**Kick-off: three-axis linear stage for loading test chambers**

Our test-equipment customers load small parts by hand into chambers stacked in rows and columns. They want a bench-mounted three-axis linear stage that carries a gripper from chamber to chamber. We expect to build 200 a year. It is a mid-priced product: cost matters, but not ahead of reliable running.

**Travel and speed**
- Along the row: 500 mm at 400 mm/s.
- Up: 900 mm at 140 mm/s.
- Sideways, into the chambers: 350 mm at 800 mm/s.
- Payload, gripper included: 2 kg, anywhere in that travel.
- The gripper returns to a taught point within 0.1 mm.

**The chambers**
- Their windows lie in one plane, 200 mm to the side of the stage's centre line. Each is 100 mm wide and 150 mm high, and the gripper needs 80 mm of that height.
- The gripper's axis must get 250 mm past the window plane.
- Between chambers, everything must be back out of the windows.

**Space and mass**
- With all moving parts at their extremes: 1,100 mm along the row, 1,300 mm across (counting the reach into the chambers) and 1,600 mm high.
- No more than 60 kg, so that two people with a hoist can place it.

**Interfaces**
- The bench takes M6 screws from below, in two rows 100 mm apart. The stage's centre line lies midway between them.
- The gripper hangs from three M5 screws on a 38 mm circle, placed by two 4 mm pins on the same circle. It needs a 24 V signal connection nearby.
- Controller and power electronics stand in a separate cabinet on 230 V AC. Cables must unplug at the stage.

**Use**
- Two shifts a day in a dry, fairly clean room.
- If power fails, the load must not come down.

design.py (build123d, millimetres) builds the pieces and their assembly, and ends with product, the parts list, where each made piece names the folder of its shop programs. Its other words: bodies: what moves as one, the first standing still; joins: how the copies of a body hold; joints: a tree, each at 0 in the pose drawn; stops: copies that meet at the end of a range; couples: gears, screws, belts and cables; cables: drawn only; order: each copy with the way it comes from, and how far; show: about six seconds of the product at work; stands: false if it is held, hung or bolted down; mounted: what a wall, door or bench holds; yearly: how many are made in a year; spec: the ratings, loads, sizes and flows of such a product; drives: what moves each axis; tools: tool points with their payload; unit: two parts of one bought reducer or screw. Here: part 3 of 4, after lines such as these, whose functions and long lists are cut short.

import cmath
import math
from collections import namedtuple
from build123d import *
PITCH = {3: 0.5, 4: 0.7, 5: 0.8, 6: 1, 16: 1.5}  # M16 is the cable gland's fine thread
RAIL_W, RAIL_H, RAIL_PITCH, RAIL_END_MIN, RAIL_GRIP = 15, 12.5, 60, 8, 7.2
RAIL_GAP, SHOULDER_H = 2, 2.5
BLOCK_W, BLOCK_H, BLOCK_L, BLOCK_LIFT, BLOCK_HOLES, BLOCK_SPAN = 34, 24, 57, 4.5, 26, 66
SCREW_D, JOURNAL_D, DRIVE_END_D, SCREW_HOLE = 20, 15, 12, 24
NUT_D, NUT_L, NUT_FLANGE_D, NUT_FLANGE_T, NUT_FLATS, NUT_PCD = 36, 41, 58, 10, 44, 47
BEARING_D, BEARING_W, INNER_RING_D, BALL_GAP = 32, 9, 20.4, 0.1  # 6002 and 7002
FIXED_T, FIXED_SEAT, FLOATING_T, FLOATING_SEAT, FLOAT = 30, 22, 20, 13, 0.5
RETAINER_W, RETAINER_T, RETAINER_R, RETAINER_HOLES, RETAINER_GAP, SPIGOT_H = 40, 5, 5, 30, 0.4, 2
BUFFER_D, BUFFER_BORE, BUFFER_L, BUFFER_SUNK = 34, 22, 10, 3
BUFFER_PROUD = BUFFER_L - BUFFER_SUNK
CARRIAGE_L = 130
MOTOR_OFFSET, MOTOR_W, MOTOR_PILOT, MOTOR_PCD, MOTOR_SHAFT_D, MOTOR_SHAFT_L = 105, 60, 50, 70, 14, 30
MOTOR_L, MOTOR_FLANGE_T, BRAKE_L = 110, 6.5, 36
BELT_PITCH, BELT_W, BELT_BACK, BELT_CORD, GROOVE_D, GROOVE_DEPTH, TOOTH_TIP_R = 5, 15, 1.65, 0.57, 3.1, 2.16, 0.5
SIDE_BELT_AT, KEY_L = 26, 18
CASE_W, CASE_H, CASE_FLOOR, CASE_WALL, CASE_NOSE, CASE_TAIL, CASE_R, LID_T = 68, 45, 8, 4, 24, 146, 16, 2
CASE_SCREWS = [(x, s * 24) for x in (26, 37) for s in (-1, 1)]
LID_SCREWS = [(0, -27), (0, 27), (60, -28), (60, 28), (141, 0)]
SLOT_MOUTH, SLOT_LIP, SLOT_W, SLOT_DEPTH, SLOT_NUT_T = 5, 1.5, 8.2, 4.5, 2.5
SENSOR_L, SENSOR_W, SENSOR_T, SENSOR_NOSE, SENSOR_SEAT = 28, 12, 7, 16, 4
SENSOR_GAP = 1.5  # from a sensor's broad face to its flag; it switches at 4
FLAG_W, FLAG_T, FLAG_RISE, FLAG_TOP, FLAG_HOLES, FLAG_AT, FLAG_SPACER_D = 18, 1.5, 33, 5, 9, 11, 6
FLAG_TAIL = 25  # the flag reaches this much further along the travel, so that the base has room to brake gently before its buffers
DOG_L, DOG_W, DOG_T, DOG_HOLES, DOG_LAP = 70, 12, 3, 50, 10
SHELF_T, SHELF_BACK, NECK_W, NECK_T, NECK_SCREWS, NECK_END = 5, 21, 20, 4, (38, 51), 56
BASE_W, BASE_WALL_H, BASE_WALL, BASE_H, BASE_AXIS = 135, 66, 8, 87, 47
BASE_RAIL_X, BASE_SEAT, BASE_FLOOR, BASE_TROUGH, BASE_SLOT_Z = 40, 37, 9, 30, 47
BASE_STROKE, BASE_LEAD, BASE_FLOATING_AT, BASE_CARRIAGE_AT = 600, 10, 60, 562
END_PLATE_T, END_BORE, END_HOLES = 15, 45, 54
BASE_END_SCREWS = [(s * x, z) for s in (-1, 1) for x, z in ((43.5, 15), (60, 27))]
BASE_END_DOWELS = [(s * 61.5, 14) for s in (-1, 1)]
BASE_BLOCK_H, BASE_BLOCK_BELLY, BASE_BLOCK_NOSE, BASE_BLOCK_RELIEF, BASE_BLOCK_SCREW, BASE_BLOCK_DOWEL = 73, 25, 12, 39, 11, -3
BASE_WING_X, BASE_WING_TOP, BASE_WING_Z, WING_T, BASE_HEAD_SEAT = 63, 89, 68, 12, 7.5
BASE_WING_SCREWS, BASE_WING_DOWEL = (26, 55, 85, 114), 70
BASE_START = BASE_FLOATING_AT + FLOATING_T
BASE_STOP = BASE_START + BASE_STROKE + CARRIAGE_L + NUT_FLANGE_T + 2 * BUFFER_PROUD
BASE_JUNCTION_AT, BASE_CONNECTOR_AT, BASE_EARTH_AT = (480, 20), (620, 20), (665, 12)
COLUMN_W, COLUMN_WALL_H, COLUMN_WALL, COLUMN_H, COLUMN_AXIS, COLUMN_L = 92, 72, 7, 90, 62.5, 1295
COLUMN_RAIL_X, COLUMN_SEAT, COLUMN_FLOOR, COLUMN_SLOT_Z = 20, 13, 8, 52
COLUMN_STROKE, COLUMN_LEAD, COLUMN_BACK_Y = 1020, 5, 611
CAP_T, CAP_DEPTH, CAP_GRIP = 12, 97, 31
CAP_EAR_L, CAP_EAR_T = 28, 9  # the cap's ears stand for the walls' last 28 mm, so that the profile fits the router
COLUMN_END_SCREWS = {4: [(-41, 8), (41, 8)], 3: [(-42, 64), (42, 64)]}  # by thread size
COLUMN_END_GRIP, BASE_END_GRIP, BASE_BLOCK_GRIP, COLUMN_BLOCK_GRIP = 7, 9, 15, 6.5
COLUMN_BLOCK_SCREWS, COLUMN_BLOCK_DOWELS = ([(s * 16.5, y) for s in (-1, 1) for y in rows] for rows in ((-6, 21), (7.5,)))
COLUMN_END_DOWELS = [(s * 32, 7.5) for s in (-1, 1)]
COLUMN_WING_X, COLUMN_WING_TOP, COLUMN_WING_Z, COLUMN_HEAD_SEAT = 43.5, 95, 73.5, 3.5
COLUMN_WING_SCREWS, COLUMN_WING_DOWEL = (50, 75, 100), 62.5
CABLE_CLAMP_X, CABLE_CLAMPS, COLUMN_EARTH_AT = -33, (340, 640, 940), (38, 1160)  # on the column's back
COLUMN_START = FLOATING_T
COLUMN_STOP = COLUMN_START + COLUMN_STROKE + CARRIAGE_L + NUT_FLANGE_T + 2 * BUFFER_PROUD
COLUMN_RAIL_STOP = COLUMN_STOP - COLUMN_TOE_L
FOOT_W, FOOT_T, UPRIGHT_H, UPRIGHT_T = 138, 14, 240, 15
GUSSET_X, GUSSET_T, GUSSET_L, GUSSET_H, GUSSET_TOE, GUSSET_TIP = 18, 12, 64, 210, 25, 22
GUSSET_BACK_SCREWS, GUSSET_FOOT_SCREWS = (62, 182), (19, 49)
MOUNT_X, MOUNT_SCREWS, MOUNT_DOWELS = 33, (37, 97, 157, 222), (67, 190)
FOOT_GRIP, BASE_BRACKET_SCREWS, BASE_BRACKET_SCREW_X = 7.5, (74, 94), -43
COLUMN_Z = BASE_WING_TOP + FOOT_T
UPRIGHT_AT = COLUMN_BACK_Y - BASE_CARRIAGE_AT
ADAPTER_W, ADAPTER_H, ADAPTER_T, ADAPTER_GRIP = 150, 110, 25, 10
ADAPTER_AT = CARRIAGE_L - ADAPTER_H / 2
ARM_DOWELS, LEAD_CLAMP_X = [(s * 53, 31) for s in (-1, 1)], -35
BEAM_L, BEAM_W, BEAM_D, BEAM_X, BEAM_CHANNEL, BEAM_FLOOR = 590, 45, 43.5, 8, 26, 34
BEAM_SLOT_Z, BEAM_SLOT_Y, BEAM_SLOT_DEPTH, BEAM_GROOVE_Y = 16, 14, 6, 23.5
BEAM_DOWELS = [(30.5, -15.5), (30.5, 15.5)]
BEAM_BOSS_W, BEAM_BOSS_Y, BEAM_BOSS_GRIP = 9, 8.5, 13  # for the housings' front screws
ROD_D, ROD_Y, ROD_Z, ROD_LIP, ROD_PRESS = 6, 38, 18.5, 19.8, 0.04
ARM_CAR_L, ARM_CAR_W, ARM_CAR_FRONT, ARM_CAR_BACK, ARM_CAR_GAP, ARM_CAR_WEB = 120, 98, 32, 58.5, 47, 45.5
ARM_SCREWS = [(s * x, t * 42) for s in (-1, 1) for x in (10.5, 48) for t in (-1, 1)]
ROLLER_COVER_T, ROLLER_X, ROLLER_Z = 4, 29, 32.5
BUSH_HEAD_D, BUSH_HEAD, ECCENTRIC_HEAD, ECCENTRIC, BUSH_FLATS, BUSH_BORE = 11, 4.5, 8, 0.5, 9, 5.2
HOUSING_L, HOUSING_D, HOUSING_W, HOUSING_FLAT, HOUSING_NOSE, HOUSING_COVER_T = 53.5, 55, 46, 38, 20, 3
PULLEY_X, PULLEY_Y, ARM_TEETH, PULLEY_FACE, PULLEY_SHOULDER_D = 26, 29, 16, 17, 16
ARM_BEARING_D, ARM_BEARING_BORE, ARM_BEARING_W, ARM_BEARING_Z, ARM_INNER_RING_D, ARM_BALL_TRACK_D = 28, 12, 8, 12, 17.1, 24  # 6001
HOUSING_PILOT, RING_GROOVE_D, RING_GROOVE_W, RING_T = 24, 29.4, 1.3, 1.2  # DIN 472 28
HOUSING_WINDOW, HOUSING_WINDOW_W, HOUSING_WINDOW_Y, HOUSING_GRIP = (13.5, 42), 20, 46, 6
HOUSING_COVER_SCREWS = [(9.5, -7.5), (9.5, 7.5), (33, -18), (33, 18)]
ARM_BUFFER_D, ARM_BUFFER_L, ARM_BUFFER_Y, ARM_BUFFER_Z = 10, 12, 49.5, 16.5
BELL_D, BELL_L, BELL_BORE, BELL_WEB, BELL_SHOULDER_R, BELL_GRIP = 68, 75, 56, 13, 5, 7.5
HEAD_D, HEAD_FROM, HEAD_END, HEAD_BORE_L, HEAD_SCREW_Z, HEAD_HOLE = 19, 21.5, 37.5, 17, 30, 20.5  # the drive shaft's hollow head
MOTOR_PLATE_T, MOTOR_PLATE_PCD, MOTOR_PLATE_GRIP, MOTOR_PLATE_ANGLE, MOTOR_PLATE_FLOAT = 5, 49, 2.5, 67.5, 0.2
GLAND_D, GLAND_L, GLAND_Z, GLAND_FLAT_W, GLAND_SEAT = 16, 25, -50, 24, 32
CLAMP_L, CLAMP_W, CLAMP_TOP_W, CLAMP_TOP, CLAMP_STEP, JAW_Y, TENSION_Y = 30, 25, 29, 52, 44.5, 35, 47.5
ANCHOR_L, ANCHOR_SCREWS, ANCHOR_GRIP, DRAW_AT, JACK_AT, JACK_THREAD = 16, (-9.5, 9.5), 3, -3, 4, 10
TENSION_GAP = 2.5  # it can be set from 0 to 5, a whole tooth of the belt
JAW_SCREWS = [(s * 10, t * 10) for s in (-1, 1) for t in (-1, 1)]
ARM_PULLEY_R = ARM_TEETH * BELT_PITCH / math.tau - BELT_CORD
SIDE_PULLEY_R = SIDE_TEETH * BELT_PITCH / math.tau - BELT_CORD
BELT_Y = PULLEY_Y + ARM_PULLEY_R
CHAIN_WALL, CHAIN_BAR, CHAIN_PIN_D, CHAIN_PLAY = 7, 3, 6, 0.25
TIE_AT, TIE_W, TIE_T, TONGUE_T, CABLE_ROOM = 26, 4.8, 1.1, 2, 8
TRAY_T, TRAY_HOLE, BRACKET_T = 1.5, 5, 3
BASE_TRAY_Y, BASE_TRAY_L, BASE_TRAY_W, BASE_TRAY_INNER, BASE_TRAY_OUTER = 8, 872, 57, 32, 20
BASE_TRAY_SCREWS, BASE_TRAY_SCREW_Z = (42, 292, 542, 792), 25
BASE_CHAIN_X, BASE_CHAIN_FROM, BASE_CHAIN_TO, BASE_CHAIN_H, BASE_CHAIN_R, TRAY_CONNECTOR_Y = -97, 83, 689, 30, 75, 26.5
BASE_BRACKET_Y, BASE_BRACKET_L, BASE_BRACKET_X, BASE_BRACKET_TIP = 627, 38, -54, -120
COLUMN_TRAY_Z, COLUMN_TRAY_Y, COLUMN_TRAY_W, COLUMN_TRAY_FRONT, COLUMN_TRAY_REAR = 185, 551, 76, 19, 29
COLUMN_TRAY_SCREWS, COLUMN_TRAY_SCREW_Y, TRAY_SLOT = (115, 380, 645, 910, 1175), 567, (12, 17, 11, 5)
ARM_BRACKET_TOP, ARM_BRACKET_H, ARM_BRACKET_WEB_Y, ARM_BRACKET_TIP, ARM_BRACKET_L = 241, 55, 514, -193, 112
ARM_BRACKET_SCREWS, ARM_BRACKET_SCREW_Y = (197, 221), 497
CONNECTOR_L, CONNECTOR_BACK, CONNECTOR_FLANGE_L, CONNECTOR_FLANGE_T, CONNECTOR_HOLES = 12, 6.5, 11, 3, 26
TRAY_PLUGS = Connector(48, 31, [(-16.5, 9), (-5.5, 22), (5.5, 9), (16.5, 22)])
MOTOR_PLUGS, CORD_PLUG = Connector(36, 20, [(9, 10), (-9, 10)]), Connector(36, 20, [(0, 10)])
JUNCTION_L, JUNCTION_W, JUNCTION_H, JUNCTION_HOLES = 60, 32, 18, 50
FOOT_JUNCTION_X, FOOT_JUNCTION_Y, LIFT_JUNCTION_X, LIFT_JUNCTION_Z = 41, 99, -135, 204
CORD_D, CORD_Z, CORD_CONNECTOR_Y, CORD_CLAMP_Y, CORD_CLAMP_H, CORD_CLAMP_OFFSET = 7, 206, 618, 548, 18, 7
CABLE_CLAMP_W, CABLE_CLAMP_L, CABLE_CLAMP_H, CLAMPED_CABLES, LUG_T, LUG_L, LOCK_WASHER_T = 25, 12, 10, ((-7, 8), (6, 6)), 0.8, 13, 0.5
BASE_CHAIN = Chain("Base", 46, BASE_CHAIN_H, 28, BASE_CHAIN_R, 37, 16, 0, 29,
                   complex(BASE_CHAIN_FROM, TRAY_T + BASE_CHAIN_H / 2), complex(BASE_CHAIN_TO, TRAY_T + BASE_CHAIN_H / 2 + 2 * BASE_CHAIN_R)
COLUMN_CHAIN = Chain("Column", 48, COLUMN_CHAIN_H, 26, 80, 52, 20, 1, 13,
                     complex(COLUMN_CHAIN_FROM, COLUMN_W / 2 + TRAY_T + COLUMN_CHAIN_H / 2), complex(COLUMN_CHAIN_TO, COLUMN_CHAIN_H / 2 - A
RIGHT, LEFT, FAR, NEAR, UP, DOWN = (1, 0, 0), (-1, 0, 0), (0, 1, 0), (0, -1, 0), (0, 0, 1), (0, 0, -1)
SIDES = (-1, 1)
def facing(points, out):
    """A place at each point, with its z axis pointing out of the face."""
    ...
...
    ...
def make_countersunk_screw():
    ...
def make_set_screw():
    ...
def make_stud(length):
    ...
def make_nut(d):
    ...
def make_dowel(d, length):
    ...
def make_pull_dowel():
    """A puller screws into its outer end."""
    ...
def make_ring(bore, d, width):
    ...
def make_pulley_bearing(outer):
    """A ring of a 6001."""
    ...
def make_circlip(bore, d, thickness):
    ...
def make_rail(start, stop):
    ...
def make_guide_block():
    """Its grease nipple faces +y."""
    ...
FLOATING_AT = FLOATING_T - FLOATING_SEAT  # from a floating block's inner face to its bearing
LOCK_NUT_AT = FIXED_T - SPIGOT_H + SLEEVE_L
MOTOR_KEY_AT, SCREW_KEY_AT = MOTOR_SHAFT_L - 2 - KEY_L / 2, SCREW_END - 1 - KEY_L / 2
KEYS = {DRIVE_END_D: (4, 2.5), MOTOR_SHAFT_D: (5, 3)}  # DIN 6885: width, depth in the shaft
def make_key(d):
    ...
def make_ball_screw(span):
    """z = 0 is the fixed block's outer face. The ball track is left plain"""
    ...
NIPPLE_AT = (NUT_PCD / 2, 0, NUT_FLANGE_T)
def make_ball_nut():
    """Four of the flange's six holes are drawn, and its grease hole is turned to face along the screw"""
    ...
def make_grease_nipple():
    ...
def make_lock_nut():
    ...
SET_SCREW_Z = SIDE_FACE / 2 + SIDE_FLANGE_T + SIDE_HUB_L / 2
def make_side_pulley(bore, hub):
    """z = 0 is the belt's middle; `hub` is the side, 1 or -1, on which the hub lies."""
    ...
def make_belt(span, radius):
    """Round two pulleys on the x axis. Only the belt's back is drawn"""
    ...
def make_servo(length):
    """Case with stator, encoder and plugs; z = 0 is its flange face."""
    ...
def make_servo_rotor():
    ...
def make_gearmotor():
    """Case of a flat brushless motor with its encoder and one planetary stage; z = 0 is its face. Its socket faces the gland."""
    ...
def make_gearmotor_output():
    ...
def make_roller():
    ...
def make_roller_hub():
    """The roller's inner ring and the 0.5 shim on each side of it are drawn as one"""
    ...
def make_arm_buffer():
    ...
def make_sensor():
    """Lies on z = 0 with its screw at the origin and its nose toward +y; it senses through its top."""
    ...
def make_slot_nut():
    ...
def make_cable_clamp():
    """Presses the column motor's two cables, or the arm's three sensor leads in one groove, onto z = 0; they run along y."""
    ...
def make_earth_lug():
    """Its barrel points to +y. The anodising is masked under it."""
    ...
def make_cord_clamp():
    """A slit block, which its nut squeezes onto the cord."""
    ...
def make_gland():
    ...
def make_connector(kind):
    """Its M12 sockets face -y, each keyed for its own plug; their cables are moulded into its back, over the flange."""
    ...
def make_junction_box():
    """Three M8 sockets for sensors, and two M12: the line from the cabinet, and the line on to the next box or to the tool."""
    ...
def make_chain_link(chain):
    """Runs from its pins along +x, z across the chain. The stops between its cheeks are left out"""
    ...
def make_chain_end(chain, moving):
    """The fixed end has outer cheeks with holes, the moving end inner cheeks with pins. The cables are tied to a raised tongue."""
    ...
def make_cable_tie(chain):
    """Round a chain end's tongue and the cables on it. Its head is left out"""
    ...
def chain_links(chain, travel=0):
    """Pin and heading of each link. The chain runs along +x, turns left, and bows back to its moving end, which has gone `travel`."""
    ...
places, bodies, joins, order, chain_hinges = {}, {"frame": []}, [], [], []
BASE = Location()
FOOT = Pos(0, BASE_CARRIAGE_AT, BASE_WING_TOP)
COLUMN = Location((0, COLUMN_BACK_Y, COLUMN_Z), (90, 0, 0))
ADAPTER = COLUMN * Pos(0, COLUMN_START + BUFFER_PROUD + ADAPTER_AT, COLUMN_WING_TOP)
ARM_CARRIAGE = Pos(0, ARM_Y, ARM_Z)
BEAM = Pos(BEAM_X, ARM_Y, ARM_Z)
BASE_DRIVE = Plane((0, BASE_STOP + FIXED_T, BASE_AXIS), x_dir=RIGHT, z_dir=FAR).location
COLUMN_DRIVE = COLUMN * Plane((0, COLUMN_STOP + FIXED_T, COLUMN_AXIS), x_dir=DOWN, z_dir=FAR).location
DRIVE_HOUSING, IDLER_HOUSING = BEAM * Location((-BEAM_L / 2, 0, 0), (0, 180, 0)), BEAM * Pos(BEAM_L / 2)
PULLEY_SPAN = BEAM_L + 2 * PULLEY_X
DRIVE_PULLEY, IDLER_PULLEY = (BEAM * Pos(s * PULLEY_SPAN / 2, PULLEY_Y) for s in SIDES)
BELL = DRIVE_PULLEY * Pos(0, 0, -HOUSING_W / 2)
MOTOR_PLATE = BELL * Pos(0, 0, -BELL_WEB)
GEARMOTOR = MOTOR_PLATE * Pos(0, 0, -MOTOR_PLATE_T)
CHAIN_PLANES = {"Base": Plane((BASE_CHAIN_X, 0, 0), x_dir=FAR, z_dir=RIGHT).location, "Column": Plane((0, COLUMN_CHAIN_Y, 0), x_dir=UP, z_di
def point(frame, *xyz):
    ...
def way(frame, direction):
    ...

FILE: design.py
def place(piece, body, locations):
    """Adds copies of a piece to a body, and gives their names."""
    known = places.setdefault(piece, [])
    names = [f"{piece}-{len(known) + k + 1}" for k in range(len(locations))]
    known += locations
    bodies.setdefault(body, []).extend(names)
    return names


def step(steps, names, source=None, travel=40):
    steps.append({"put": names, "from": list(source), "travel": travel} if source else {"put": names})
    return names


def group(steps, name):
    """Opens a sub-assembly, which a later step brings in as @name."""
    steps.append({"group": name, "steps": []})
    return steps[-1]["steps"]


def fasten(steps, piece, body, frame, points, out, travel=45):
    """Fasteners at the points of a frame, brought in along their axis from the side `out`."""
    return step(steps, place(piece, body, [frame * at for at in facing(points, out)]), way(frame, out), travel)


def bearing(size, fixed, turning, at):
    return place(f"Bearing {size} outer ring", fixed, [at]) + place(f"Bearing {size} inner ring", turning, [at])


def with_buffer(steps, piece, body, frame, y, thickness, axis, out):
    """A bearing block with its buffer glued in, as a group."""
    inner = group(steps, piece)
    block, = step(inner, place(piece, body, [frame * Pos(0, y, 0)]))
    face = y + thickness - BUFFER_SUNK if out == FAR else y + BUFFER_SUNK
    buffer, = fasten(inner, "Buffer", body, frame, [(0, face, axis)], out, 15)
    joins.append([buffer, block, "glue"])
    return block, buffer


def guides(steps, name, frame, fixed, moving, start, stop, carriage_at, rail_x, height, head_seat, screw):
    """Rails, guide blocks and carriage of a module."""
    up = way(frame, UP)
    step(steps, place(f"{name} rail", fixed, [frame * Pos(s * rail_x, start + RAIL_GAP, height) for s in SIDES]), up, 80)
    fasten(steps, "Cap screw M4x14", fixed, frame, [(s * rail_x, y, height + RAIL_GRIP) for s in SIDES for y in rail_holes(start, stop)], UP, 80)
    blocks = [frame * Location((x, carriage_at + y, height), 180 * (y < CARRIAGE_L / 2)) for x, y in block_places(rail_x)]  # nipples outward
    step(steps, place("Guide block", moving, blocks), way(frame, NEAR), carriage_at + CARRIAGE_L + 20)
    step(steps, place(f"{name} carriage", moving, [frame * Pos(0, carriage_at, 0)]), up, 60)
    fasten(steps, screw, moving, frame, [(x, carriage_at + y, height + BLOCK_H + head_seat) for x, y in block_screws(rail_x)], UP, 70)


def ball_screw(steps, name, frame, drive, fixed, moving, span, carriage_at, axis, floating_block):
    """The screw goes into its floating bearing first; the nut is run up to that, finds the screw's line there, and is tightened."""
    nut_at = frame * Plane((0, carriage_at + CARRIAGE_L, axis), x_dir=RIGHT, z_dir=FAR).location
    screw, back, far_end = f"{name.lower()} screw", way(drive, DOWN), -FIXED_T - span - FLOATING_AT - BEARING_W
    shaft, _ = step(steps, place(f"{name} ball screw", screw, [drive]) + place(f"{name} ball nut", moving, [nut_at]), way(frame, FAR), span + 140)
    floating = step(steps, bearing(6002, fixed, screw, drive * Pos(0, 0, far_end)), back, 30)
    clip, = step(steps, place("Shaft circlip", screw, [drive * Pos(0, 0, far_end - FLOAT - 1)]), back, 20)
    joins.extend([[floating[0], floating_block, "press"], [clip, shaft, "snap"]])
    fasten(steps, "Button screw M6x20", moving, nut_at, [(x, y, NUT_FLANGE_T) for x, y in NUT_SCREWS], UP, 25)  # low heads leave the buffer its travel
    fasten(steps, "Grease nipple", moving, nut_at, [NIPPLE_AT], UP, 12)


def fixed_bearings(steps, name, drive, fixed):
    """The angular-contact pair at the drive end, which lock nut and cover clamp."""
    screw, out = f"{name.lower()} screw", way(drive, UP)
    step(steps, bearing(7002, fixed, screw, drive * Pos(0, 0, -FIXED_SEAT)), out, 70)
    for piece, body in (("Spacer ring", screw), ("Outer spacer", fixed)):
        step(steps, place(piece, body, [drive * Pos(0, 0, BEARING_W - FIXED_SEAT)]), out, 70)
    step(steps, bearing(7002, fixed, screw, drive * Pos(0, 0, -SPIGOT_H - BEARING_W)), out, 70)
    step(steps, place("Spacer sleeve", screw, [drive * Pos(0, 0, -SPIGOT_H)]), out, 60)
    step(steps, place("Lock nut", screw, [drive * Pos(0, 0, LOCK_NUT_AT - FIXED_T)]), out, 50)
    step(steps, place("Bearing cover", fixed, [drive * Pos(0, 0, RETAINER_GAP)]), out, 60)
    fasten(steps, "Cap screw M4x12", fixed, drive, [(x, y, RETAINER_GAP + RETAINER_T) for x, y in square(RETAINER_HOLES)], UP)


def keyed_pulley(steps, name, body, at, bore, hub, key_at):
    width, depth = KEYS[bore]
    step(steps, place(f"{name} key", body, [at * Pos(0, 0, key_at)]), way(at, LEFT), 8)
    step(steps, place(f"{name} pulley", body, [at * Pos(0, 0, SIDE_BELT_AT)]), way(at, UP), 35)
    fasten(steps, "Set screw", body, at, [(depth - width - bore / 2 - 5, 0, SIDE_BELT_AT + hub * SET_SCREW_Z)], LEFT, 12)


def side_drive(steps, name, drive, fixed):
    """Belt case, folded-back servo and side belt."""
    out, motor = way(drive, UP), drive * Pos(MOTOR_OFFSET)
    keyed_pulley(steps, "Screw", f"{name.lower()} screw", drive, DRIVE_END_D, 1, SCREW_KEY_AT)
    step(steps, place("Belt case", fixed, [drive]), out, 80)
    fasten(steps, "Cap screw M5x16", fixed, drive, [(x, y, CASE_FLOOR) for x, y in CASE_SCREWS], UP, 60)
    inner = group(steps, f"{name} motor")
    step(inner, place(f"{name} servo", fixed, [motor]) + place(f"{name} servo rotor", f"{name.lower()} rotor", [motor]))
    keyed_pulley(inner, "Motor", f"{name.lower()} rotor", motor, MOTOR_SHAFT_D, -1, MOTOR_KEY_AT)
    step(steps, [f"@{name} motor"], way(drive, DOWN), 45)
    # The endless belt is laid over the pulleys while the motor, its pilot not yet in the slot, is pushed 10 mm toward the screw
    steps.append({"put": place("Side belt", fixed, [drive * Pos(MOTOR_OFFSET / 2, 0, SIDE_BELT_AT)]), "in_place": "threaded"})
    fasten(steps, "Cap screw M5x20", fixed, motor, [(x, y, CASE_FLOOR) for x, y in MOTOR_SCREWS], UP, 60)
    fasten(steps, "Nut M5", fixed, motor, [(x, y, -MOTOR_FLANGE_T) for x, y in MOTOR_SCREWS], DOWN, 12)
    step(steps, place("Case lid", fixed, [drive * Pos(0, 0, CASE_H)]), out, 40)
    fasten(steps, "Button screw M4x8", fixed, drive, [(x, y, CASE_H + LID_T) for x, y in LID_SCREWS], UP, 15)


def sensor_places(frame, width, slot_z, start, stroke, shift=0):
    """Limit, home and limit sensors on a module's right side. The first two are moved inward by `shift`."""
    return [frame * Plane((width / 2, start + y, slot_z), x_dir=DOWN, z_dir=RIGHT).location for y in (8 + shift, 44 + shift, stroke - 2)]


def slot_nuts(steps, body, seats, source, travel):
    step(steps, place("Slot nut", body, [at * Pos(0, 0, -SLOT_LIP) for at in seats]), source, travel)


def sensors_on(steps, body, sensors):
    screwed_on(steps, "Sensor", body, sensors, "Cap screw M3x8", SENSOR_SEAT)


def flag_stand_off(width, wing_x):
    return width / 2 + SENSOR_T + SENSOR_GAP - wing_x - WING_T / 2


BASE_FLAG_OFF, COLUMN_FLAG_OFF = flag_stand_off(BASE_W, BASE_WING_X), flag_stand_off(COLUMN_W, COLUMN_WING_X)


def flag_on(steps, name, body, carriage, wing_x, slot_z, stand_off):
    at = carriage * Plane((wing_x + WING_T / 2, FLAG_AT, slot_z + FLAG_RISE), x_dir=FAR, z_dir=RIGHT).location
    fasten(steps, f"{name} flag spacer", body, at, [(s * FLAG_HOLES / 2, 0, 0) for s in SIDES], UP, 15)
    step(steps, place("Sensor flag", body, [at * Pos(0, 0, stand_off)]), way(at, UP), 15)
    fasten(steps, "Cap screw M3x12", body, at, [(s * FLAG_HOLES / 2, 0, stand_off + FLAG_T) for s in SIDES], UP, 20)


def screwed_on(steps, piece, body, locations, screw, grip, travel=15):
    """Small fittings with one screw or nut at their origin."""
    step(steps, place(piece, body, locations), way(locations[0], UP), travel)
    step(steps, place(screw, body, [at * Pos(0, 0, grip) for at in locations]), way(locations[0], UP), 20)


def earth_on(steps, body, at):
    step(steps, place("Earth lug", body, [at]), way(at, UP), 15)
    screwed_on(steps, "Toothed washer", body, [at * Pos(0, 0, LUG_T)], "Button screw M4x8", LOCK_WASHER_T)


def dowels(steps, piece, body, frame, points, out, tight, travel=12):
    joins.extend([pin, tight, "press"] for pin in fasten(steps, piece, body, frame, points, out, travel))


def junction_on(steps, body, at, fastener="Cap screw M4x25"):
    step(steps, place("Junction box", body, [at]), way(at, UP), 25)
    fasten(steps, fastener, body, at, [(s * JUNCTION_HOLES / 2, 0, JUNCTION_H) for s in SIDES], UP, 30)


def connector_on(steps, piece, body, at, fastener):
    step(steps, place(piece, body, [at]), way(at, UP), 35)
    fasten(steps, fastener, body, at, [(s * CONNECTOR_HOLES / 2, 0, CONNECTOR_FLANGE_T) for s in SIDES], UP, 12)


def with_studs(piece, body, at, *studs):
    """A tray or bracket with its hardened self-clinching studs pressed in, as a group; `studs` gives their piece, points and direction."""
    inner = group(order, piece)
    sheet, = step(inner, place(piece, body, [at]))
    for stud, points, out in studs:
        names = place(stud, body, [at * p for p in facing(points, out)])
        joins.extend([name, sheet, "press"] for name in step(inner, names, [-v for v in out], 35))
    return inner


BASE_SENSORS = sensor_places(BASE, BASE_W, BASE_SLOT_Z, BASE_START, BASE_STROKE, FLAG_TAIL)
COLUMN_SENSORS = sensor_places(COLUMN, COLUMN_W, COLUMN_SLOT_Z, COLUMN_START, COLUMN_STROKE)
ARM_SENSORS = [ARM_CARRIAGE * Plane((x + SENSOR_NOSE, BEAM_SLOT_Y, SHELF_TOP), x_dir=FAR, z_dir=UP).location for x in ARM_SENSOR_SPOTS]
DOGS = [BEAM * Plane((x, BEAM_SLOT_Y, -BEAM_W / 2), x_dir=RIGHT, z_dir=DOWN).location for x in ARM_DOGS]
DOG_SCREWS = [at * Location((s * DOG_HOLES / 2, 0), 90) for at in DOGS for s in SIDES]
BASE_JUNCTION = Plane((BASE_W / 2, *BASE_JUNCTION_AT), x_dir=FAR, z_dir=RIGHT).location
FOOT_JUNCTION = FOOT * Location((FOOT_JUNCTION_X, FOOT_JUNCTION_Y, FOOT_T), -90)
LIFT_JUNCTION = Plane((LIFT_JUNCTION_X, ARM_BRACKET_WEB_Y, LIFT_JUNCTION_Z), x_dir=RIGHT, z_dir=FAR).location
CORD_CONNECTOR = Plane((ARM_BRACKET_TIP + BRACKET_T, CORD_CONNECTOR_Y, CORD_Z), x_dir=DOWN, z_dir=RIGHT).location
CORD_CLAMP = CORD_CONNECTOR * Pos(CORD_CLAMP_OFFSET, CORD_CLAMP_Y - CORD_CONNECTOR_Y)
LEAD_CLAMP = ADAPTER * Plane((LEAD_CLAMP_X, -ADAPTER_H / 2, ADAPTER_T / 2), x_dir=DOWN, z_dir=NEAR).location
TRAY_CONNECTOR = Pos(BASE_CHAIN_X, TRAY_CONNECTOR_Y, TRAY_T)
SIDE_CONNECTOR = Plane((BASE_W / 2, *BASE_CONNECTOR_AT), x_dir=DOWN, z_dir=RIGHT).location
BASE_LUG = Plane((BASE_W / 2, *BASE_EARTH_AT), x_dir=UP, z_dir=RIGHT).location
COLUMN_LUG = COLUMN * Plane((*COLUMN_EARTH_AT, 0), x_dir=LEFT, z_dir=DOWN).location
COLUMN_CLAMPS = [COLUMN * Plane((CABLE_CLAMP_X, y, 0), x_dir=RIGHT, z_dir=DOWN).location for y in CABLE_CLAMPS]


def assemble_base(steps):
    step(steps, place("Base profile", "frame", [Pos(0, END_PLATE_T, 0)]))
    slot_nuts(steps, "frame", BASE_SENSORS, NEAR, BASE_STOP)
    guides(steps, "Base", BASE, "frame", "saddle", BASE_START, BASE_STOP, BASE_CARRIAGE_AT, BASE_RAIL_X, BASE_SEAT, BASE_HEAD_SEAT, "Cap screw M4x12")
    dowels(steps, "Dowel 6x16", "frame", BASE, [(s * BASE_RAIL_X, BASE_FLOATING_AT + BASE_BLOCK_DOWEL, BASE_SEAT - 8) for s in SIDES], UP, "Base profile-1", 40)
    block, _ = with_buffer(steps, "Base bearing block", "frame", BASE, BASE_FLOATING_AT, FLOATING_T, BASE_AXIS, FAR)
    step(steps, ["@Base bearing block"], UP, 60)
    fasten(steps, "Cap screw M6x25", "frame", BASE, [(s * BASE_RAIL_X, BASE_FLOATING_AT + BASE_BLOCK_SCREW, BASE_SEAT + BASE_BLOCK_GRIP) for s in SIDES], UP, 55)
    ball_screw(steps, "Base", BASE, BASE_DRIVE, "frame", "saddle", BASE_STOP - BASE_START, BASE_CARRIAGE_AT, BASE_AXIS, block)
    dowels(steps, "Dowel 5x14", "frame", BASE, [(x, BASE_STOP - 7, z) for x, z in BASE_END_DOWELS], FAR, "Base profile-1")
    with_buffer(steps, "Drive plate", "frame", BASE, BASE_STOP, FIXED_T, BASE_AXIS, NEAR)
    step(steps, ["@Drive plate"], FAR, 90)
    fasten(steps, "Cap screw M5x20", "frame", BASE, [(x, BASE_STOP + BASE_END_GRIP, z) for x, z in BASE_END_SCREWS], FAR)
    fixed_bearings(steps, "Base", BASE_DRIVE, "frame")
    side_drive(steps, "Base", BASE_DRIVE, "frame")
    step(steps, place("End plate", "frame", [BASE]), NEAR)
    fasten(steps, "Cap screw M5x20", "frame", BASE, [(x, END_PLATE_T - BASE_END_GRIP, z) for x, z in BASE_END_SCREWS], NEAR)
    step(steps, place("Base cover", "frame", [BASE]), UP)
    fasten(steps, "Button screw M4x8", "frame", BASE, [(x, y, BASE_H) for x, y in BASE_COVER_HOLES], UP)
    sensors_on(steps, "frame", BASE_SENSORS)
    flag_on(steps, "Base", "saddle", Pos(0, BASE_CARRIAGE_AT, 0), BASE_WING_X, BASE_SLOT_Z, BASE_FLAG_OFF)
    earth_on(steps, "frame", BASE_LUG)
    connector_on(steps, "Motor connector", "frame", SIDE_CONNECTOR, "Button screw M4x8")
    junction_on(steps, "frame", BASE_JUNCTION)
    dowels(steps, "Dowel 6x16", "saddle", FOOT, [(s * BASE_WING_X, BASE_WING_DOWEL, -8) for s in SIDES], UP, "Base carriage-1")

def assemble_foot(steps):
    upright = FOOT * Pos(0, UPRIGHT_AT, FOOT_T)
    inner = group(steps, "foot")
    step(inner, place("Upright", "saddle", [upright]))
    dowels(inner, "Dowel 6x16", "saddle", FOOT, [(x, y, FOOT_T + 8) for x, y in UPRIGHT_DOWELS], DOWN, "Upright-1")
    step(inner, place("Foot plate", "saddle", [FOOT]), DOWN)
    fasten(inner, "Cap screw M6x20", "saddle", FOOT, [(x, y, FOOT_T - FOOT_GRIP) for x, y in UPRIGHT_SCREWS], DOWN)
    step(inner, place("Gusset", "saddle", [upright * Pos(s * GUSSET_X, UPRIGHT_T, 0) for s in SIDES]), FAR, 80)
    fasten(inner, "Cap screw M6x20", "saddle", FOOT, [(x, y, FOOT_T - FOOT_GRIP) for x, y in GUSSET_SCREWS], DOWN)
    fasten(inner, "Cap screw M6x20", "saddle", upright, [(s * GUSSET_X, UPRIGHT_T - FOOT_GRIP, z) for s in SIDES for z in GUSSET_BACK_SCREWS], NEAR)
    step(steps, ["@foot"], UP)
    fasten(steps, "Cap screw M6x25", "saddle", FOOT, [(s * BASE_WING_X, y, FOOT_T) for s in SIDES for y in BASE_WING_SCREWS], UP)
    junction_on(steps, "saddle", FOOT_JUNCTION)


def assemble_column(steps):
    inner, carriage_at = group(steps, "column"), COLUMN_START + BUFFER_PROUD
    step(inner, place("Column profile", "saddle", [COLUMN * Pos(0, COLUMN_START, 0)]))
    slot_nuts(inner, "saddle", COLUMN_SENSORS, DOWN, COLUMN_STOP)
    guides(inner, "Column", COLUMN, "saddle", "lift", COLUMN_START, COLUMN_RAIL_STOP, carriage_at, COLUMN_RAIL_X, COLUMN_SEAT, COLUMN_HEAD_SEAT, "Cap screw M4x8")
    dowels(inner, "Dowel 5x14", "saddle", COLUMN, [(x, COLUMN_START + 7, z) for x, z in COLUMN_END_DOWELS], NEAR, "Column profile-1")
    block, _ = with_buffer(inner, "Column bottom plate", "saddle", COLUMN, 0, FLOATING_T, COLUMN_AXIS, FAR)
    step(inner, ["@Column bottom plate"], DOWN)
    for size, points in COLUMN_END_SCREWS.items():
        fasten(inner, f"Cap screw M{size}x16", "saddle", COLUMN, [(x, FLOATING_T - COLUMN_END_GRIP, z) for x, z in points], NEAR)
    ball_screw(inner, "Column", COLUMN, COLUMN_DRIVE, "saddle", "lift", COLUMN_STOP - COLUMN_START, carriage_at, COLUMN_AXIS, block)
    block, _ = with_buffer(inner, "Column bearing block", "saddle", COLUMN, COLUMN_STOP, FIXED_T, COLUMN_AXIS, NEAR)
    step(inner, ["@Column bearing block"], UP, 120)
    dowels(inner, "Pull dowel", "saddle", COLUMN, [(x, COLUMN_STOP + y, COLUMN_SEAT + 8) for x, y in COLUMN_BLOCK_DOWELS], DOWN, block, 25)
    fasten(inner, "Cap screw M6x20", "saddle", COLUMN, [(x, COLUMN_STOP + y, COLUMN_SEAT - COLUMN_BLOCK_GRIP) for x, y in COLUMN_BLOCK_SCREWS], DOWN)
    fixed_bearings(inner, "Column", COLUMN_DRIVE, "saddle")
    side_drive(inner, "Column", COLUMN_DRIVE, "saddle")
    step(inner, place("Column cap", "saddle", [COLUMN * Pos(0, COLUMN_L, 0)]), UP)
    for size, points in COLUMN_END_SCREWS.items():
        fasten(inner, f"Cap screw M{size}x40", "saddle", COLUMN, [(x, COLUMN_L - CAP_EAR_L + CAP_GRIP, z) for x, z in points], FAR, 55)
    step(inner, place("Column cover", "saddle", [COLUMN]), NEAR)
    fasten(inner, "Button screw M4x8", "saddle", COLUMN, [(x, y, COLUMN_H) for x, y in COLUMN_COVER_HOLES], UP)
    sensors_on(inner, "saddle", COLUMN_SENSORS)
    flag_on(inner, "Column", "lift", COLUMN * Pos(0, carriage_at, 0), COLUMN_WING_X, COLUMN_SLOT_Z, COLUMN_FLAG_OFF)
    earth_on(inner, "saddle", COLUMN_LUG)
    dowels(inner, "Dowel 6x16", "saddle", COLUMN, [(MOUNT_X, y, 8) for y in MOUNT_DOWELS], DOWN, "Column profile-1")
    dowels(inner, "Dowel 6x16", "lift", ADAPTER, [(s * COLUMN_WING_X, COLUMN_WING_DOWEL - ADAPTER_AT, -8) for s in SIDES], UP, "Column carriage-1")
    step(inner, place("Adapter plate", "lift", [ADAPTER]), NEAR)
    fasten(inner, "Cap screw M6x20", "lift", ADAPTER, [(s * COLUMN_WING_X, y - ADAPTER_AT, ADAPTER_GRIP) for s in SIDES for y in COLUMN_WING_SCREWS], UP)
    dowels(inner, "Dowel 5x14", "lift", ADAPTER, [(x, y, ADAPTER_T - 7) for x, y in ARM_DOWELS], UP, "Adapter plate-1")
    screwed_on(inner, "Cable clamp", "lift", [LEAD_CLAMP], "Cap screw M4x16", CABLE_CLAMP_H)
    step(steps, ["@column"], NEAR, 60)
    fasten(steps, "Cap screw M6x25", "saddle", COLUMN, [(s * MOUNT_X, y, -UPRIGHT_T) for s in SIDES for y in MOUNT_SCREWS], DOWN, 28)
    screwed_on(steps, "Cable clamp", "saddle", COLUMN_CLAMPS, "Cap screw M4x16", CABLE_CLAMP_H)


def arm_face(x, y, z, out=NEAR, x_dir=RIGHT):
    return ARM_CARRIAGE * Plane((x, y, z), x_dir=x_dir, z_dir=out).location


def pulley_end(steps, housing, pulley_at, name):
    """A housing on the beam's end. Pulley, flanges and bearings are pressed up on their shaft at the bench, and slide in and out as one."""
    body, below = f"{name.lower()} pulley", way(housing, DOWN)
    dowels(steps, "Dowel 4x12", "beam", housing, [(-7, y, z) for y, z in BEAM_DOWELS], RIGHT, "Beam-1")
    case, = step(steps, place("Pulley housing", "beam", [housing]), way(housing, RIGHT))
    fasten(steps, "Cap screw M6x20", "beam", housing, [(HOUSING_GRIP, PULLEY_Y, 0)], RIGHT, 75)
    fasten(steps, "Cap screw M5x25", "beam", housing, [(BEAM_BOSS_GRIP, BEAM_BOSS_Y, 0)], RIGHT, 75)
    fasten(steps, "Arm buffer", "beam", housing, [(0, ARM_BUFFER_Y, t * ARM_BUFFER_Z) for t in SIDES], LEFT, 10)
    inner = group(steps, body)
    shaft, = step(inner, place(f"{name} shaft", body, [pulley_at]))
    _, lower = step(inner, bearing(6001, "beam", body, pulley_at * Pos(0, 0, -PULLEY_END)), UP, 45)
    step(inner, place("Pulley flange", body, [pulley_at * Location((0, 0, -PULLEY_FACE / 2), (180, 0, 0))]), UP, 40)
    pulley, = step(inner, place("Arm pulley", body, [pulley_at]), UP, 40)
    step(inner, place("Pulley flange", body, [pulley_at * Pos(0, 0, PULLEY_FACE / 2)]), UP, 20)
    _, upper = step(inner, bearing(6001, "beam", body, pulley_at * Pos(0, 0, ARM_BEARING_Z)), UP, 20)
    joins.extend([ring, shaft, "press"] for ring in (lower, pulley, upper))
    step(steps, ["@" + body], below, 70)
    clip, = step(steps, place("Bore circlip", "beam", [housing * Pos(PULLEY_X, PULLEY_Y, RING_Z - RING_T)]), below, 10)
    joins.append([clip, case, "snap"])


def assemble_arm(steps):
    arm = group(steps, "arm")
    step(arm, place("Beam", "beam", [BEAM]))
    rods = place("Guide rod", "beam", [BEAM * at for at in facing([(-BEAM_L / 2, ROD_Y, t * ROD_Z) for t in SIDES], RIGHT)])
    joins.extend([rod, "Beam-1", "crimp"] for rod in step(arm, rods, RIGHT, BEAM_L + 10))  # the grooves' lips are rolled onto the rods
    slot_nuts(arm, "beam", DOG_SCREWS, RIGHT, BEAM_L)
    carriage = group(arm, "arm carriage")
    step(carriage, place("Arm carriage", "lift", [ARM_CARRIAGE]))
    for k, ((x, z), (screw_x, _)) in enumerate(zip(ROLLERS, ROLLER_SCREWS), 1):
        bush, head, screw = ("Eccentric bush", ECCENTRIC_HEAD, "Cap screw M5x30") if z > 0 else ("Roller bush", BUSH_HEAD, "Cap screw M5x25")
        step(carriage, place("Roller", f"roller {k}", [arm_face(x, ROD_Y, z)]) + place("Roller hub", "lift", [arm_face(x, ROD_Y, z)]), NEAR, 20)
        step(carriage, place(bush, "lift", [arm_face(x, ARM_CAR_FRONT, z)]), NEAR, 20)
        fasten(carriage, screw, "lift", ARM_CARRIAGE, [(screw_x, ARM_CAR_FRONT - head, z)], NEAR)
    anchor = arm_face(0, BELT_Y + BELT_BACK, 0, FAR)
    step(carriage, place("Belt anchor", "lift", [anchor]), NEAR, 25)
    fasten(carriage, "Button screw M4x8", "lift", anchor, [(0, y, CLAMP_H + ANCHOR_GRIP) for y in ANCHOR_SCREWS], UP, 15)
    step(arm, ["@arm carriage"], RIGHT, BEAM_L / 2 + ARM_CAR_L)
    # The clamps are closed on the belt's ends beside the carriage, and slid in with them; here they go in before the belt
    fixed_end, tension_end = (anchor * Pos(s * ((ANCHOR_L + CLAMP_L) / 2 + gap)) for s, gap in zip(SIDES, (0, TENSION_GAP)))
    for block, at, source in (("Belt block", fixed_end, LEFT), ("Tension block", tension_end, RIGHT)):
        clamp = group(arm, block)
        step(clamp, place(block, "lift", [at]))
        step(clamp, place("Belt jaw", "lift", [at * Pos(0, 0, -BELT_BACK)]), NEAR, 15)
        fasten(clamp, "Cap screw M3x12", "lift", at, [(x, y, CLAMP_H - JAW_SCREW_SEAT) for x, y in JAW_SCREWS], UP, 25)
        step(arm, ["@" + block], source, BEAM_L / 2 + CLAMP_L)
    pulley_end(arm, DRIVE_HOUSING, DRIVE_PULLEY, "Drive")
    pulley_end(arm, IDLER_HOUSING, IDLER_PULLEY, "Idler")
    # The belt is open between its clamps, which the carriage holds; it is drawn closed and with the beam
    arm.append({"put": place("Arm belt", "beam", [BEAM * Pos(0, PULLEY_Y, 0)]), "in_place": "threaded"})
    fasten(arm, "Cap screw M4x35", "lift", fixed_end, [(-CLAMP_L / 2, DRAW_AT, TENSION_Z)], LEFT, 65)
    fasten(arm, "Cap screw M4x40", "lift", tension_end, [(CLAMP_L / 2, DRAW_AT, TENSION_Z)], RIGHT, 65)
    fasten(arm, "Cap screw M3x35", "lift", anchor, [(ANCHOR_L / 2 + 35, JACK_AT, TENSION_Z)], RIGHT, 65)
    for housing in (DRIVE_HOUSING, IDLER_HOUSING):
        cover = housing * Plane((0, HOUSING_COVER_T, 0), x_dir=RIGHT, z_dir=NEAR).location
        step(arm, place("Housing cover", "beam", [cover]), NEAR)
        fasten(arm, "Button screw M4x8", "beam", cover, [(x, y, HOUSING_COVER_T) for x, y in HOUSING_COVER_SCREWS], UP)
    step(arm, place("Motor flange", "beam", [BELL]), DOWN)
    fasten(arm, "Cap screw M5x16", "beam", BELL, [(-x, y, -BELL_GRIP) for x, y in DRIVE_SCREWS], DOWN, 90)
    motor = group(arm, "arm motor")
    step(motor, place("Gearmotor", "beam", [GEARMOTOR]) + place("Gearmotor output", "drive pulley", [GEARMOTOR]))
    step(motor, place("Motor plate", "beam", [MOTOR_PLATE]), UP, 25)
    fasten(motor, "Button screw M4x8", "beam", GEARMOTOR, [(x, y, MOTOR_PLATE_GRIP) for x, y in GEAR_SCREWS], UP, 15)
    step(arm, ["@arm motor"], DOWN, 85)
    fasten(arm, "Cap screw M3x12", "beam", GEARMOTOR, [(x, y, 0) for x, y in MOTOR_PLATE_SCREWS], DOWN, 75)
    for out, tip in HEAD_SCREWS.items():
        fasten(arm, "Set screw", "drive pulley", DRIVE_PULLEY, [Vector(out) * (tip + 5) + (0, 0, -HEAD_SCREW_Z)], out, 35)
    fasten(arm, "Cable gland", "beam", BELL, [(0, GLAND_SEAT, GLAND_Z)], FAR, 12)
    step(arm, place("Limit dog", "beam", DOGS), DOWN, 10)
    step(arm, place("Countersunk screw M3x8", "beam", [at * Pos(0, 0, DOG_T) for at in DOG_SCREWS]), DOWN, 12)
    step(steps, ["@arm"], NEAR, 60)
    for s in SIDES:  # the arm hangs on its dowels
        step(steps, place("Roller cover", "lift", [arm_face(0, ARM_CAR_FRONT, 0, NEAR, (-s, 0, 0))]), NEAR)
        fasten(steps, "Cap screw M5x40", "lift", ARM_CARRIAGE, [(x, ARM_CAR_FRONT - ROLLER_COVER_T, z) for x, z in ARM_SCREWS if s * z < 0], NEAR, 50)
    sensors = group(steps, "arm sensors")
    step(sensors, place("Sensor bracket", "lift", [ARM_CARRIAGE]))
    sensors_on(sensors, "lift", ARM_SENSORS)
    step(steps, ["@arm sensors"], DOWN, 30)
    fasten(steps, "Cap screw M4x12", "lift", ARM_CARRIAGE, [(0, y, -ARM_CAR_W / 2 - NECK_T) for y in NECK_SCREWS], DOWN, 15)


def link_bodies(chain, fixed):
    return [fixed] * chain.resting + [f"{chain.name.lower()} chain {k}" for k in range(chain.resting + 1, chain.links + 1)]


def lay_chain(steps, chain, fixed, moving):
    """Each link is sprung open over the pins of the next.

    All pivots are alike: they turn freely between a stop at straight and one at R75, and the last is pinned to the moving end."""
    plane, on = CHAIN_PLANES[chain.name], link_bodies(chain, fixed)
    names = place(f"{chain.name} chain fixed end", fixed, [plane * Pos(chain.start.real, chain.start.imag)])
    for (pin, heading), body, before in zip(chain_links(chain), on, [fixed] + on):
        at = plane * Location((pin.real, pin.imag), heading)
        names += place(f"{chain.name} chain link", body, [at])
        if body == fixed:
            joins.append([*names[-2:], "linked"])
        else:
            chain_hinges.append({"name": body, "type": "hinge", "on": before, "moves": body, "at": point(at, 0, 0, 0), "axis": way(at, UP), "slack": True})
    names += place(f"{chain.name} chain moving end", moving, [plane * Pos(chain.end.real, chain.end.imag)])
    steps.extend({"put": [name], "in_place": "opened"} for name in names)
    for end, body in ((names[0], fixed), (names[-1], moving)):
        tie = place(f"{chain.name} cable tie", body, [places[end[:-2]][0] * Pos(-TIE_AT)])
        steps.append({"put": tie, "in_place": "tied"})
        joins.append([*tie, end, "tie"])


def assemble_chains(steps):
    base_tray, column_tray = Pos(-BASE_W / 2, BASE_TRAY_Y, 0), Pos(-COLUMN_W / 2, COLUMN_TRAY_Y, COLUMN_TRAY_Z)
    base_bracket, column_bracket = Pos(0, BASE_BRACKET_Y, COLUMN_Z), Pos(-ADAPTER_W / 2, ARM_BRACKET_WEB_Y, ARM_BRACKET_Z)
    ends = {"frame": (base_tray, [(x, y, 0) for x, y in BASE_TRAY_STUDS], UP, TRAY_T),
            "saddle": (base_bracket, [(x, y, BASE_CHAIN_DECK - COLUMN_Z - BRACKET_T) for x, y in BASE_BRACKET_STUDS], UP, BRACKET_T)}
    lift_ends = {"saddle": (column_tray, [(0, y, z) for y, z in COLUMN_TRAY_STUDS], LEFT, TRAY_T),
                 "lift": (column_bracket, [(ARM_BRACKET_REACH + BRACKET_T, y, z) for y, z in ARM_BRACKET_STUDS], LEFT, BRACKET_T)}
    with_studs("Base tray", "frame", base_tray, ("Stud M4x10", [(x, y, 0) for x, y in BASE_TRAY_STUDS + CONNECTOR_STUDS], UP))
    step(steps, ["@Base tray"], LEFT, 30)
    fasten(steps, "Button screw M4x8", "frame", base_tray, [(-TRAY_T, y, BASE_TRAY_SCREW_Z) for y in BASE_TRAY_SCREWS], LEFT, 12)
    connector_on(steps, "Tray connector", "frame", TRAY_CONNECTOR, "Nut M4")
    with_studs("Base chain bracket", "saddle", base_bracket, ("Stud M4x10", ends["saddle"][1], UP))
    step(steps, ["@Base chain bracket"], UP, 20)
    fasten(steps, "Button screw M5x12", "saddle", FOOT, [(BASE_BRACKET_SCREW_X, y, FOOT_T + BRACKET_T) for y in BASE_BRACKET_SCREWS], UP, 15)
    with_studs("Column tray", "saddle", column_tray, ("Stud M4x10", lift_ends["saddle"][1], LEFT))
    step(steps, ["@Column tray"], LEFT, 30)
    fasten(steps, "Button screw M4x8", "saddle", column_tray, [(-TRAY_T, COLUMN_TRAY_SCREW_Y - COLUMN_TRAY_Y, z) for z in COLUMN_TRAY_SCREWS], LEFT, 12)
    inner = with_studs("Column chain bracket", "lift", column_bracket, ("Stud M4x10", lift_ends["lift"][1], LEFT),
                       ("Stud M4x10", [(ARM_BRACKET_REACH, y, z) for y, z in CORD_STUDS], RIGHT), ("Stud M4x25", [(ARM_BRACKET_REACH, *CORD_CLAMP_STUD)], RIGHT),
                       ("Stud M4x25", [(x, -BRACKET_T, z) for x, z in JUNCTION_STUDS], FAR))
    connector_on(inner, "Cord connector", "lift", CORD_CONNECTOR, "Nut M4")
    screwed_on(inner, "Cord clamp", "lift", [CORD_CLAMP], "Nut M4", CORD_CLAMP_H, 25)
    junction_on(inner, "lift", LIFT_JUNCTION, "Nut M4")
    step(steps, ["@Column chain bracket"], LEFT, 30)
    fasten(steps, "Button screw M5x10", "lift", column_bracket, [(-BRACKET_T, ARM_BRACKET_SCREW_Y - ARM_BRACKET_WEB_Y, z - ARM_BRACKET_Z) for z in ARM_BRACKET_SCREWS], LEFT, 15)
    for chain, both in ((BASE_CHAIN, ends), (COLUMN_CHAIN, lift_ends)):
        lay_chain(steps, chain, *both)
        for body, (sheet, studs, out, thickness) in both.items():
            fasten(steps, "Nut M4", body, sheet, [Vector(p) + Vector(out) * (thickness + CHAIN_BAR) for p in studs], out, chain.height + 5)


assemble_base(order)
assemble_foot(order)
assemble_column(order)
assemble_arm(order)
assemble_chains(order)


def copies(name, piece):
    return [at * piece for at in places[name]]


if __name__ == "__main__":
    assembly = Compound(children=[
        *copies("Base profile", make_base_profile()),  # Base profile
        *copies("Base cover", make_base_cover()),  # Base cover
        *copies("End plate", make_end_plate()),  # End plate
        *copies("Drive plate", make_drive_plate()),  # Drive plate
        *copies("Base bearing block", make_base_bearing_block()),  # Base bearing block
        *copies("Base carriage", make_base_carriage()),  # Base carriage
        *copies("Column profile", make_column_profile()),  # Column profile
        *copies("Column cover", make_column_cover()),  # Column cover
        *copies("Column cap", make_column_cap()),  # Column cap
        *copies("Column bottom plate", make_column_bottom_plate()),  # Column bottom plate
        *copies("Column bearing block", make_column_bearing_block()),  # Column bearing block
        *copies("Column carriage", make_column_carriage()),  # Column carriage
        *copies("Bearing cover", make_bearing_cover()),  # Bearing cover
        *copies("Spacer ring", make_spacer_ring()),  # Spacer ring
        *copies("Outer spacer", make_outer_spacer()),  # Outer spacer
        *copies("Spacer sleeve", make_spacer_sleeve()),  # Spacer sleeve
        *copies("Belt case", make_belt_case()),  # Belt case
        *copies("Case lid", make_case_lid()),  # Case lid
        *copies("Sensor flag", make_sensor_flag()),  # Sensor flag
        *copies("Limit dog", make_limit_dog()),  # Limit dog
        *copies("Sensor bracket", make_sensor_bracket()),  # Sensor bracket
        *copies("Foot plate", make_foot_plate()),  # Foot plate
        *copies("Upright", make_upright()),  # Upright
        *copies("Gusset", make_gusset()),  # Gusset
        *copies("Adapter plate", make_adapter_plate()),  # Adapter plate
        *copies("Base tray", make_base_tray()),  # Base tray
        *copies("Column tray", make_column_tray()),  # Column tray
        *copies("Base chain bracket", make_base_chain_bracket()),  # Base chain bracket
        *copies("Column chain bracket", make_column_chain_bracket()),  # Column chain bracket
        *copies("Beam", make_beam()),  # Beam
        *copies("Arm carriage", make_arm_carriage()),  # Arm carriage
        *copies("Roller cover", make_roller_cover()),  # Roller cover
        *copies("Roller bush", make_roller_bush()),  # Roller bush
        *copies("Eccentric bush", make_eccentric_bush()),  # Eccentric bush
        *copies("Pulley housing", make_pulley_housing()),  # Pulley housing
        *copies("Housing cover", make_housing_cover()),  # Housing cover
        *copies("Arm pulley", make_arm_pulley()),  # Arm pulley
        *copies("Pulley flange", make_pulley_flange()),  # Pulley flange
        *copies("Drive shaft", make_drive_shaft()),  # Drive shaft
        *copies("Idler shaft", make_idler_shaft()),  # Idler shaft
        *copies("Motor flange", make_motor_flange()),  # Motor flange
        *copies("Motor plate", make_motor_plate()),  # Motor plate
        *copies("Belt anchor", make_belt_anchor()),  # Belt anchor
        *copies("Belt block", make_belt_block()),  # Belt block
        *copies("Tension block", make_tension_block()),  # Tension block
        *copies("Belt jaw", make_belt_jaw()),  # Belt jaw
        *copies("Base rail", make_rail(BASE_START, BASE_STOP)),  # Base rail
        *copies("Column rail", make_rail(COLUMN_START, COLUMN_RAIL_STOP)),  # Column rail
        *copies("Guide block", make_guide_block()),  # Guide block
        *copies("Base ball screw", make_ball_screw(BASE_STOP - BASE_START)),  # Base ball screw
        *copies("Base ball nut", make_ball_nut()),  # Base ball nut
        *copies("Column ball screw", make_ball_screw(COLUMN_STOP - COLUMN_START)),  # Column ball screw
        *copies("Column ball nut", make_ball_nut()),  # Column ball nut
        *copies("Grease nipple", make_grease_nipple()),  # Grease nipple
        *copies("Buffer", make_ring(BUFFER_BORE, BUFFER_D, BUFFER_L)),  # Buffer
        *copies("Bearing 7002 inner ring", make_ring(JOURNAL_D, INNER_RING_D, BEARING_W)),  # Bearing 7002 inner ring
        *copies("Bearing 7002 outer ring", make_ring(INNER_RING_D + BALL_GAP, BEARING_D, BEARING_W)),  # Bearing 7002 outer ring
        *copies("Bearing 6002 inner ring", make_ring(JOURNAL_D, INNER_RING_D, BEARING_W)),  # Bearing 6002 inner ring
        *copies("Bearing 6002 outer ring", make_ring(INNER_RING_D + BALL_GAP, BEARING_D, BEARING_W)),  # Bearing 6002 outer ring
        *copies("Bearing 6001 inner ring", make_pulley_bearing(outer=False)),  # Bearing 6001 inner ring
        *copies("Bearing 6001 outer ring", make_pulley_bearing(outer=True)),  # Bearing 6001 outer ring
        *copies("Lock nut", make_lock_nut()),  # Lock nut
        *copies("Shaft circlip", make_circlip(14.3, 19, 1)),  # Shaft circlip
        *copies("Bore circlip", make_circlip(24.5, RING_GROOVE_D, RING_T)),  # Bore circlip
        *copies("Screw key", make_key(DRIVE_END_D)),  # Screw key
        *copies("Screw pulley", make_side_pulley(DRIVE_END_D, 1)),  # Screw pulley
        *copies("Motor key", make_key(MOTOR_SHAFT_D)),  # Motor key
        *copies("Motor pulley", make_side_pulley(MOTOR_SHAFT_D, -1)),  # Motor pulley
        *copies("Side belt", make_belt(MOTOR_OFFSET, SIDE_PULLEY_R)),  # Side belt
        *copies("Arm belt", make_belt(PULLEY_SPAN, ARM_PULLEY_R)),  # Arm belt
        *copies("Base servo", make_servo(MOTOR_L)),  # Base servo
        *copies("Base servo rotor", make_servo_rotor()),  # Base servo rotor
        *copies("Column servo", make_servo(MOTOR_L + BRAKE_L)),  # Column servo
        *copies("Column servo rotor", make_servo_rotor()),  # Column servo rotor
        *copies("Gearmotor", make_gearmotor()),  # Gearmotor
        *copies("Gearmotor output", make_gearmotor_output()),  # Gearmotor output
        *copies("Guide rod", make_dowel(ROD_D, BEAM_L)),  # Guide rod
        *copies("Roller", make_roller()),  # Roller
        *copies("Roller hub", make_roller_hub()),  # Roller hub
        *copies("Arm buffer", make_arm_buffer()),  # Arm buffer
        *copies("Sensor", make_sensor()),  # Sensor
        *copies("Slot nut", make_slot_nut()),  # Slot nut

        *copies("Base flag spacer", make_ring(3.2, FLAG_SPACER_D, BASE_FLAG_OFF)),  # Base flag spacer
        *copies("Column flag spacer", make_ring(3.2, FLAG_SPACER_D, COLUMN_FLAG_OFF)),  # Column flag spacer
        *copies("Cable clamp", make_cable_clamp()),  # Cable clamp
        *copies("Base cable tie", make_cable_tie(BASE_CHAIN)),  # Base cable tie
        *copies("Column cable tie", make_cable_tie(COLUMN_CHAIN)),  # Column cable tie
        *copies("Cord clamp", make_cord_clamp()),  # Cord clamp
        *copies("Cable gland", make_gland()),  # Cable gland
        *copies("Earth lug", make_earth_lug()),  # Earth lug
        *copies("Toothed washer", make_ring(4.3, 8, LOCK_WASHER_T)),  # Toothed washer
        *copies("Tray connector", make_connector(TRAY_PLUGS)),  # Tray connector
        *copies("Motor connector", make_connector(MOTOR_PLUGS)),  # Motor connector
        *copies("Cord connector", make_connector(CORD_PLUG)),  # Cord connector
        *copies("Junction box", make_junction_box()),  # Junction box
        *copies("Base chain link", make_chain_link(BASE_CHAIN)),  # Base chain link
        *copies("Base chain fixed end", make_chain_end(BASE_CHAIN, False)),  # Base chain fixed end
        *copies("Base chain moving end", make_chain_end(BASE_CHAIN, True)),  # Base chain moving end
        *copies("Column chain link", make_chain_link(COLUMN_CHAIN)),  # Column chain link
        *copies("Column chain fixed end", make_chain_end(COLUMN_CHAIN, False)),  # Column chain fixed end
        *copies("Column chain moving end", make_chain_end(COLUMN_CHAIN, True)),  # Column chain moving end
        *copies("Dowel 6x16", make_dowel(6, 16)),  # Dowel 6x16
        *copies("Dowel 5x14", make_dowel(5, 14)),  # Dowel 5x14
        *copies("Dowel 4x12", make_dowel(4, 12)),  # Dowel 4x12
        *copies("Pull dowel", make_pull_dowel()),  # Pull dowel
        *copies("Set screw", make_set_screw()),  # Set screw
        *copies("Stud M4x10", make_stud(10)),  # Stud M4x10
        *copies("Stud M4x25", make_stud(25)),  # Stud M4x25
        *copies("Nut M4", make_nut(4)),  # Nut M4
        *copies("Nut M5", make_nut(5)),  # Nut M5
        *copies("Cap screw M3x8", make_cap_screw(3, 8)),  # Cap screw M3x8
        *copies("Cap screw M3x12", make_cap_screw(3, 12)),  # Cap screw M3x12
        *copies("Cap screw M3x16", make_cap_screw(3, 16)),  # Cap screw M3x16
        *copies("Cap screw M3x35", make_cap_screw(3, 35)),  # Cap screw M3x35
        *copies("Cap screw M3x40", make_cap_screw(3, 40)),  # Cap screw M3x40
        *copies("Cap screw M4x8", make_cap_screw(4, 8)),  # Cap screw M4x8
        *copies("Cap screw M4x12", make_cap_screw(4, 12)),  # Cap screw M4x12
        *copies("Cap screw M4x14", make_cap_screw(4, 14)),  # Cap screw M4x14
        *copies("Cap screw M4x16", make_cap_screw(4, 16)),  # Cap screw M4x16
        *copies("Cap screw M4x25", make_cap_screw(4, 25)),  # Cap screw M4x25
        *copies("Cap screw M4x35", make_cap_screw(4, 35)),  # Cap screw M4x35
        *copies("Cap screw M4x40", make_cap_screw(4, 40)),  # Cap screw M4x40
        *copies("Cap screw M5x16", make_cap_screw(5, 16)),  # Cap screw M5x16
        *copies("Cap screw M5x20", make_cap_screw(5, 20)),  # Cap screw M5x20
        *copies("Cap screw M5x25", make_cap_screw(5, 25)),  # Cap screw M5x25
        *copies("Cap screw M5x30", make_cap_screw(5, 30)),  # Cap screw M5x30
        *copies("Cap screw M5x40", make_cap_screw(5, 40)),  # Cap screw M5x40
        *copies("Cap screw M6x20", make_cap_screw(6, 20)),  # Cap screw M6x20
        *copies("Cap screw M6x25", make_cap_screw(6, 25)),  # Cap screw M6x25
        *copies("Countersunk screw M3x8", make_countersunk_screw()),  # Countersunk screw M3x8
        *copies("Button screw M4x8", make_button_screw(4, 8)),  # Button screw M4x8
        *copies("Button screw M5x10", make_button_screw(5, 10)),  # Button screw M5x10
        *copies("Button screw M5x12", make_button_screw(5, 12)),  # Button screw M5x12
        *copies("Button screw M6x20", make_button_screw(6, 20)),  # Button screw M6x20
    ])


# ---------------------------------------------------------------- product
SILVER, BLACK, SHEET = "#c9ccca anodised aluminium", "#1d1e21 anodised aluminium", "stainless steel"
PLATE, EXTRUSION = "aluminium 6061-T6", "aluminium 6063-T6"
MADE = [
    (EXTRUSION, SILVER, ["Base profile", "Base cover", "Column profile", "Column cover"]),
    (EXTRUSION, "#bfab98 anodised aluminium", ["Beam"]),
    (PLATE, "#68aaac anodised aluminium", ["End plate"]),
    (PLATE, SILVER, ["Drive plate", "Base bearing block", "Base carriage", "Column cap", "Column bottom plate", "Column bearing block", "Column carriage",
                     "Bearing cover", "Belt case", "Foot plate", "Upright", "Gusset", "Adapter plate", "Belt block", "Tension block", "Belt jaw",
                     "Belt anchor", "Motor plate", "Arm pulley", "Pulley flange"]),
    (PLATE, BLACK, ["Arm carriage", "Pulley housing", "Motor flange", "Sensor bracket"]),
    ("aluminium 5052-H32", SILVER, ["Case lid"]),
    ("aluminium 5052-H32", BLACK, ["Roller cover", "Housing cover"]),
    ("stainless steel 304", SHEET, ["Base tray", "Column tray", "Base chain bracket", "Column chain bracket"]),
    ("stainless steel 303", SHEET, ["Roller bush", "Eccentric bush", "Drive shaft", "Idler shaft", "Spacer ring", "Outer spacer", "Spacer sleeve"]),
    ("steel DC01", "zinc steel", ["Sensor flag", "Limit dog"]),
]


def thread(d, start, end, male=False, pitch=None):
    return {"male": male, "d": d, "pitch": pitch or PITCH[d], "from": list(start), "to": list(end)}


def bought(name, material, finish, grams=None, **more):
    return {"bought": name, "material": material, "finish": finish, **({"grams": grams} if grams else {}), **more}
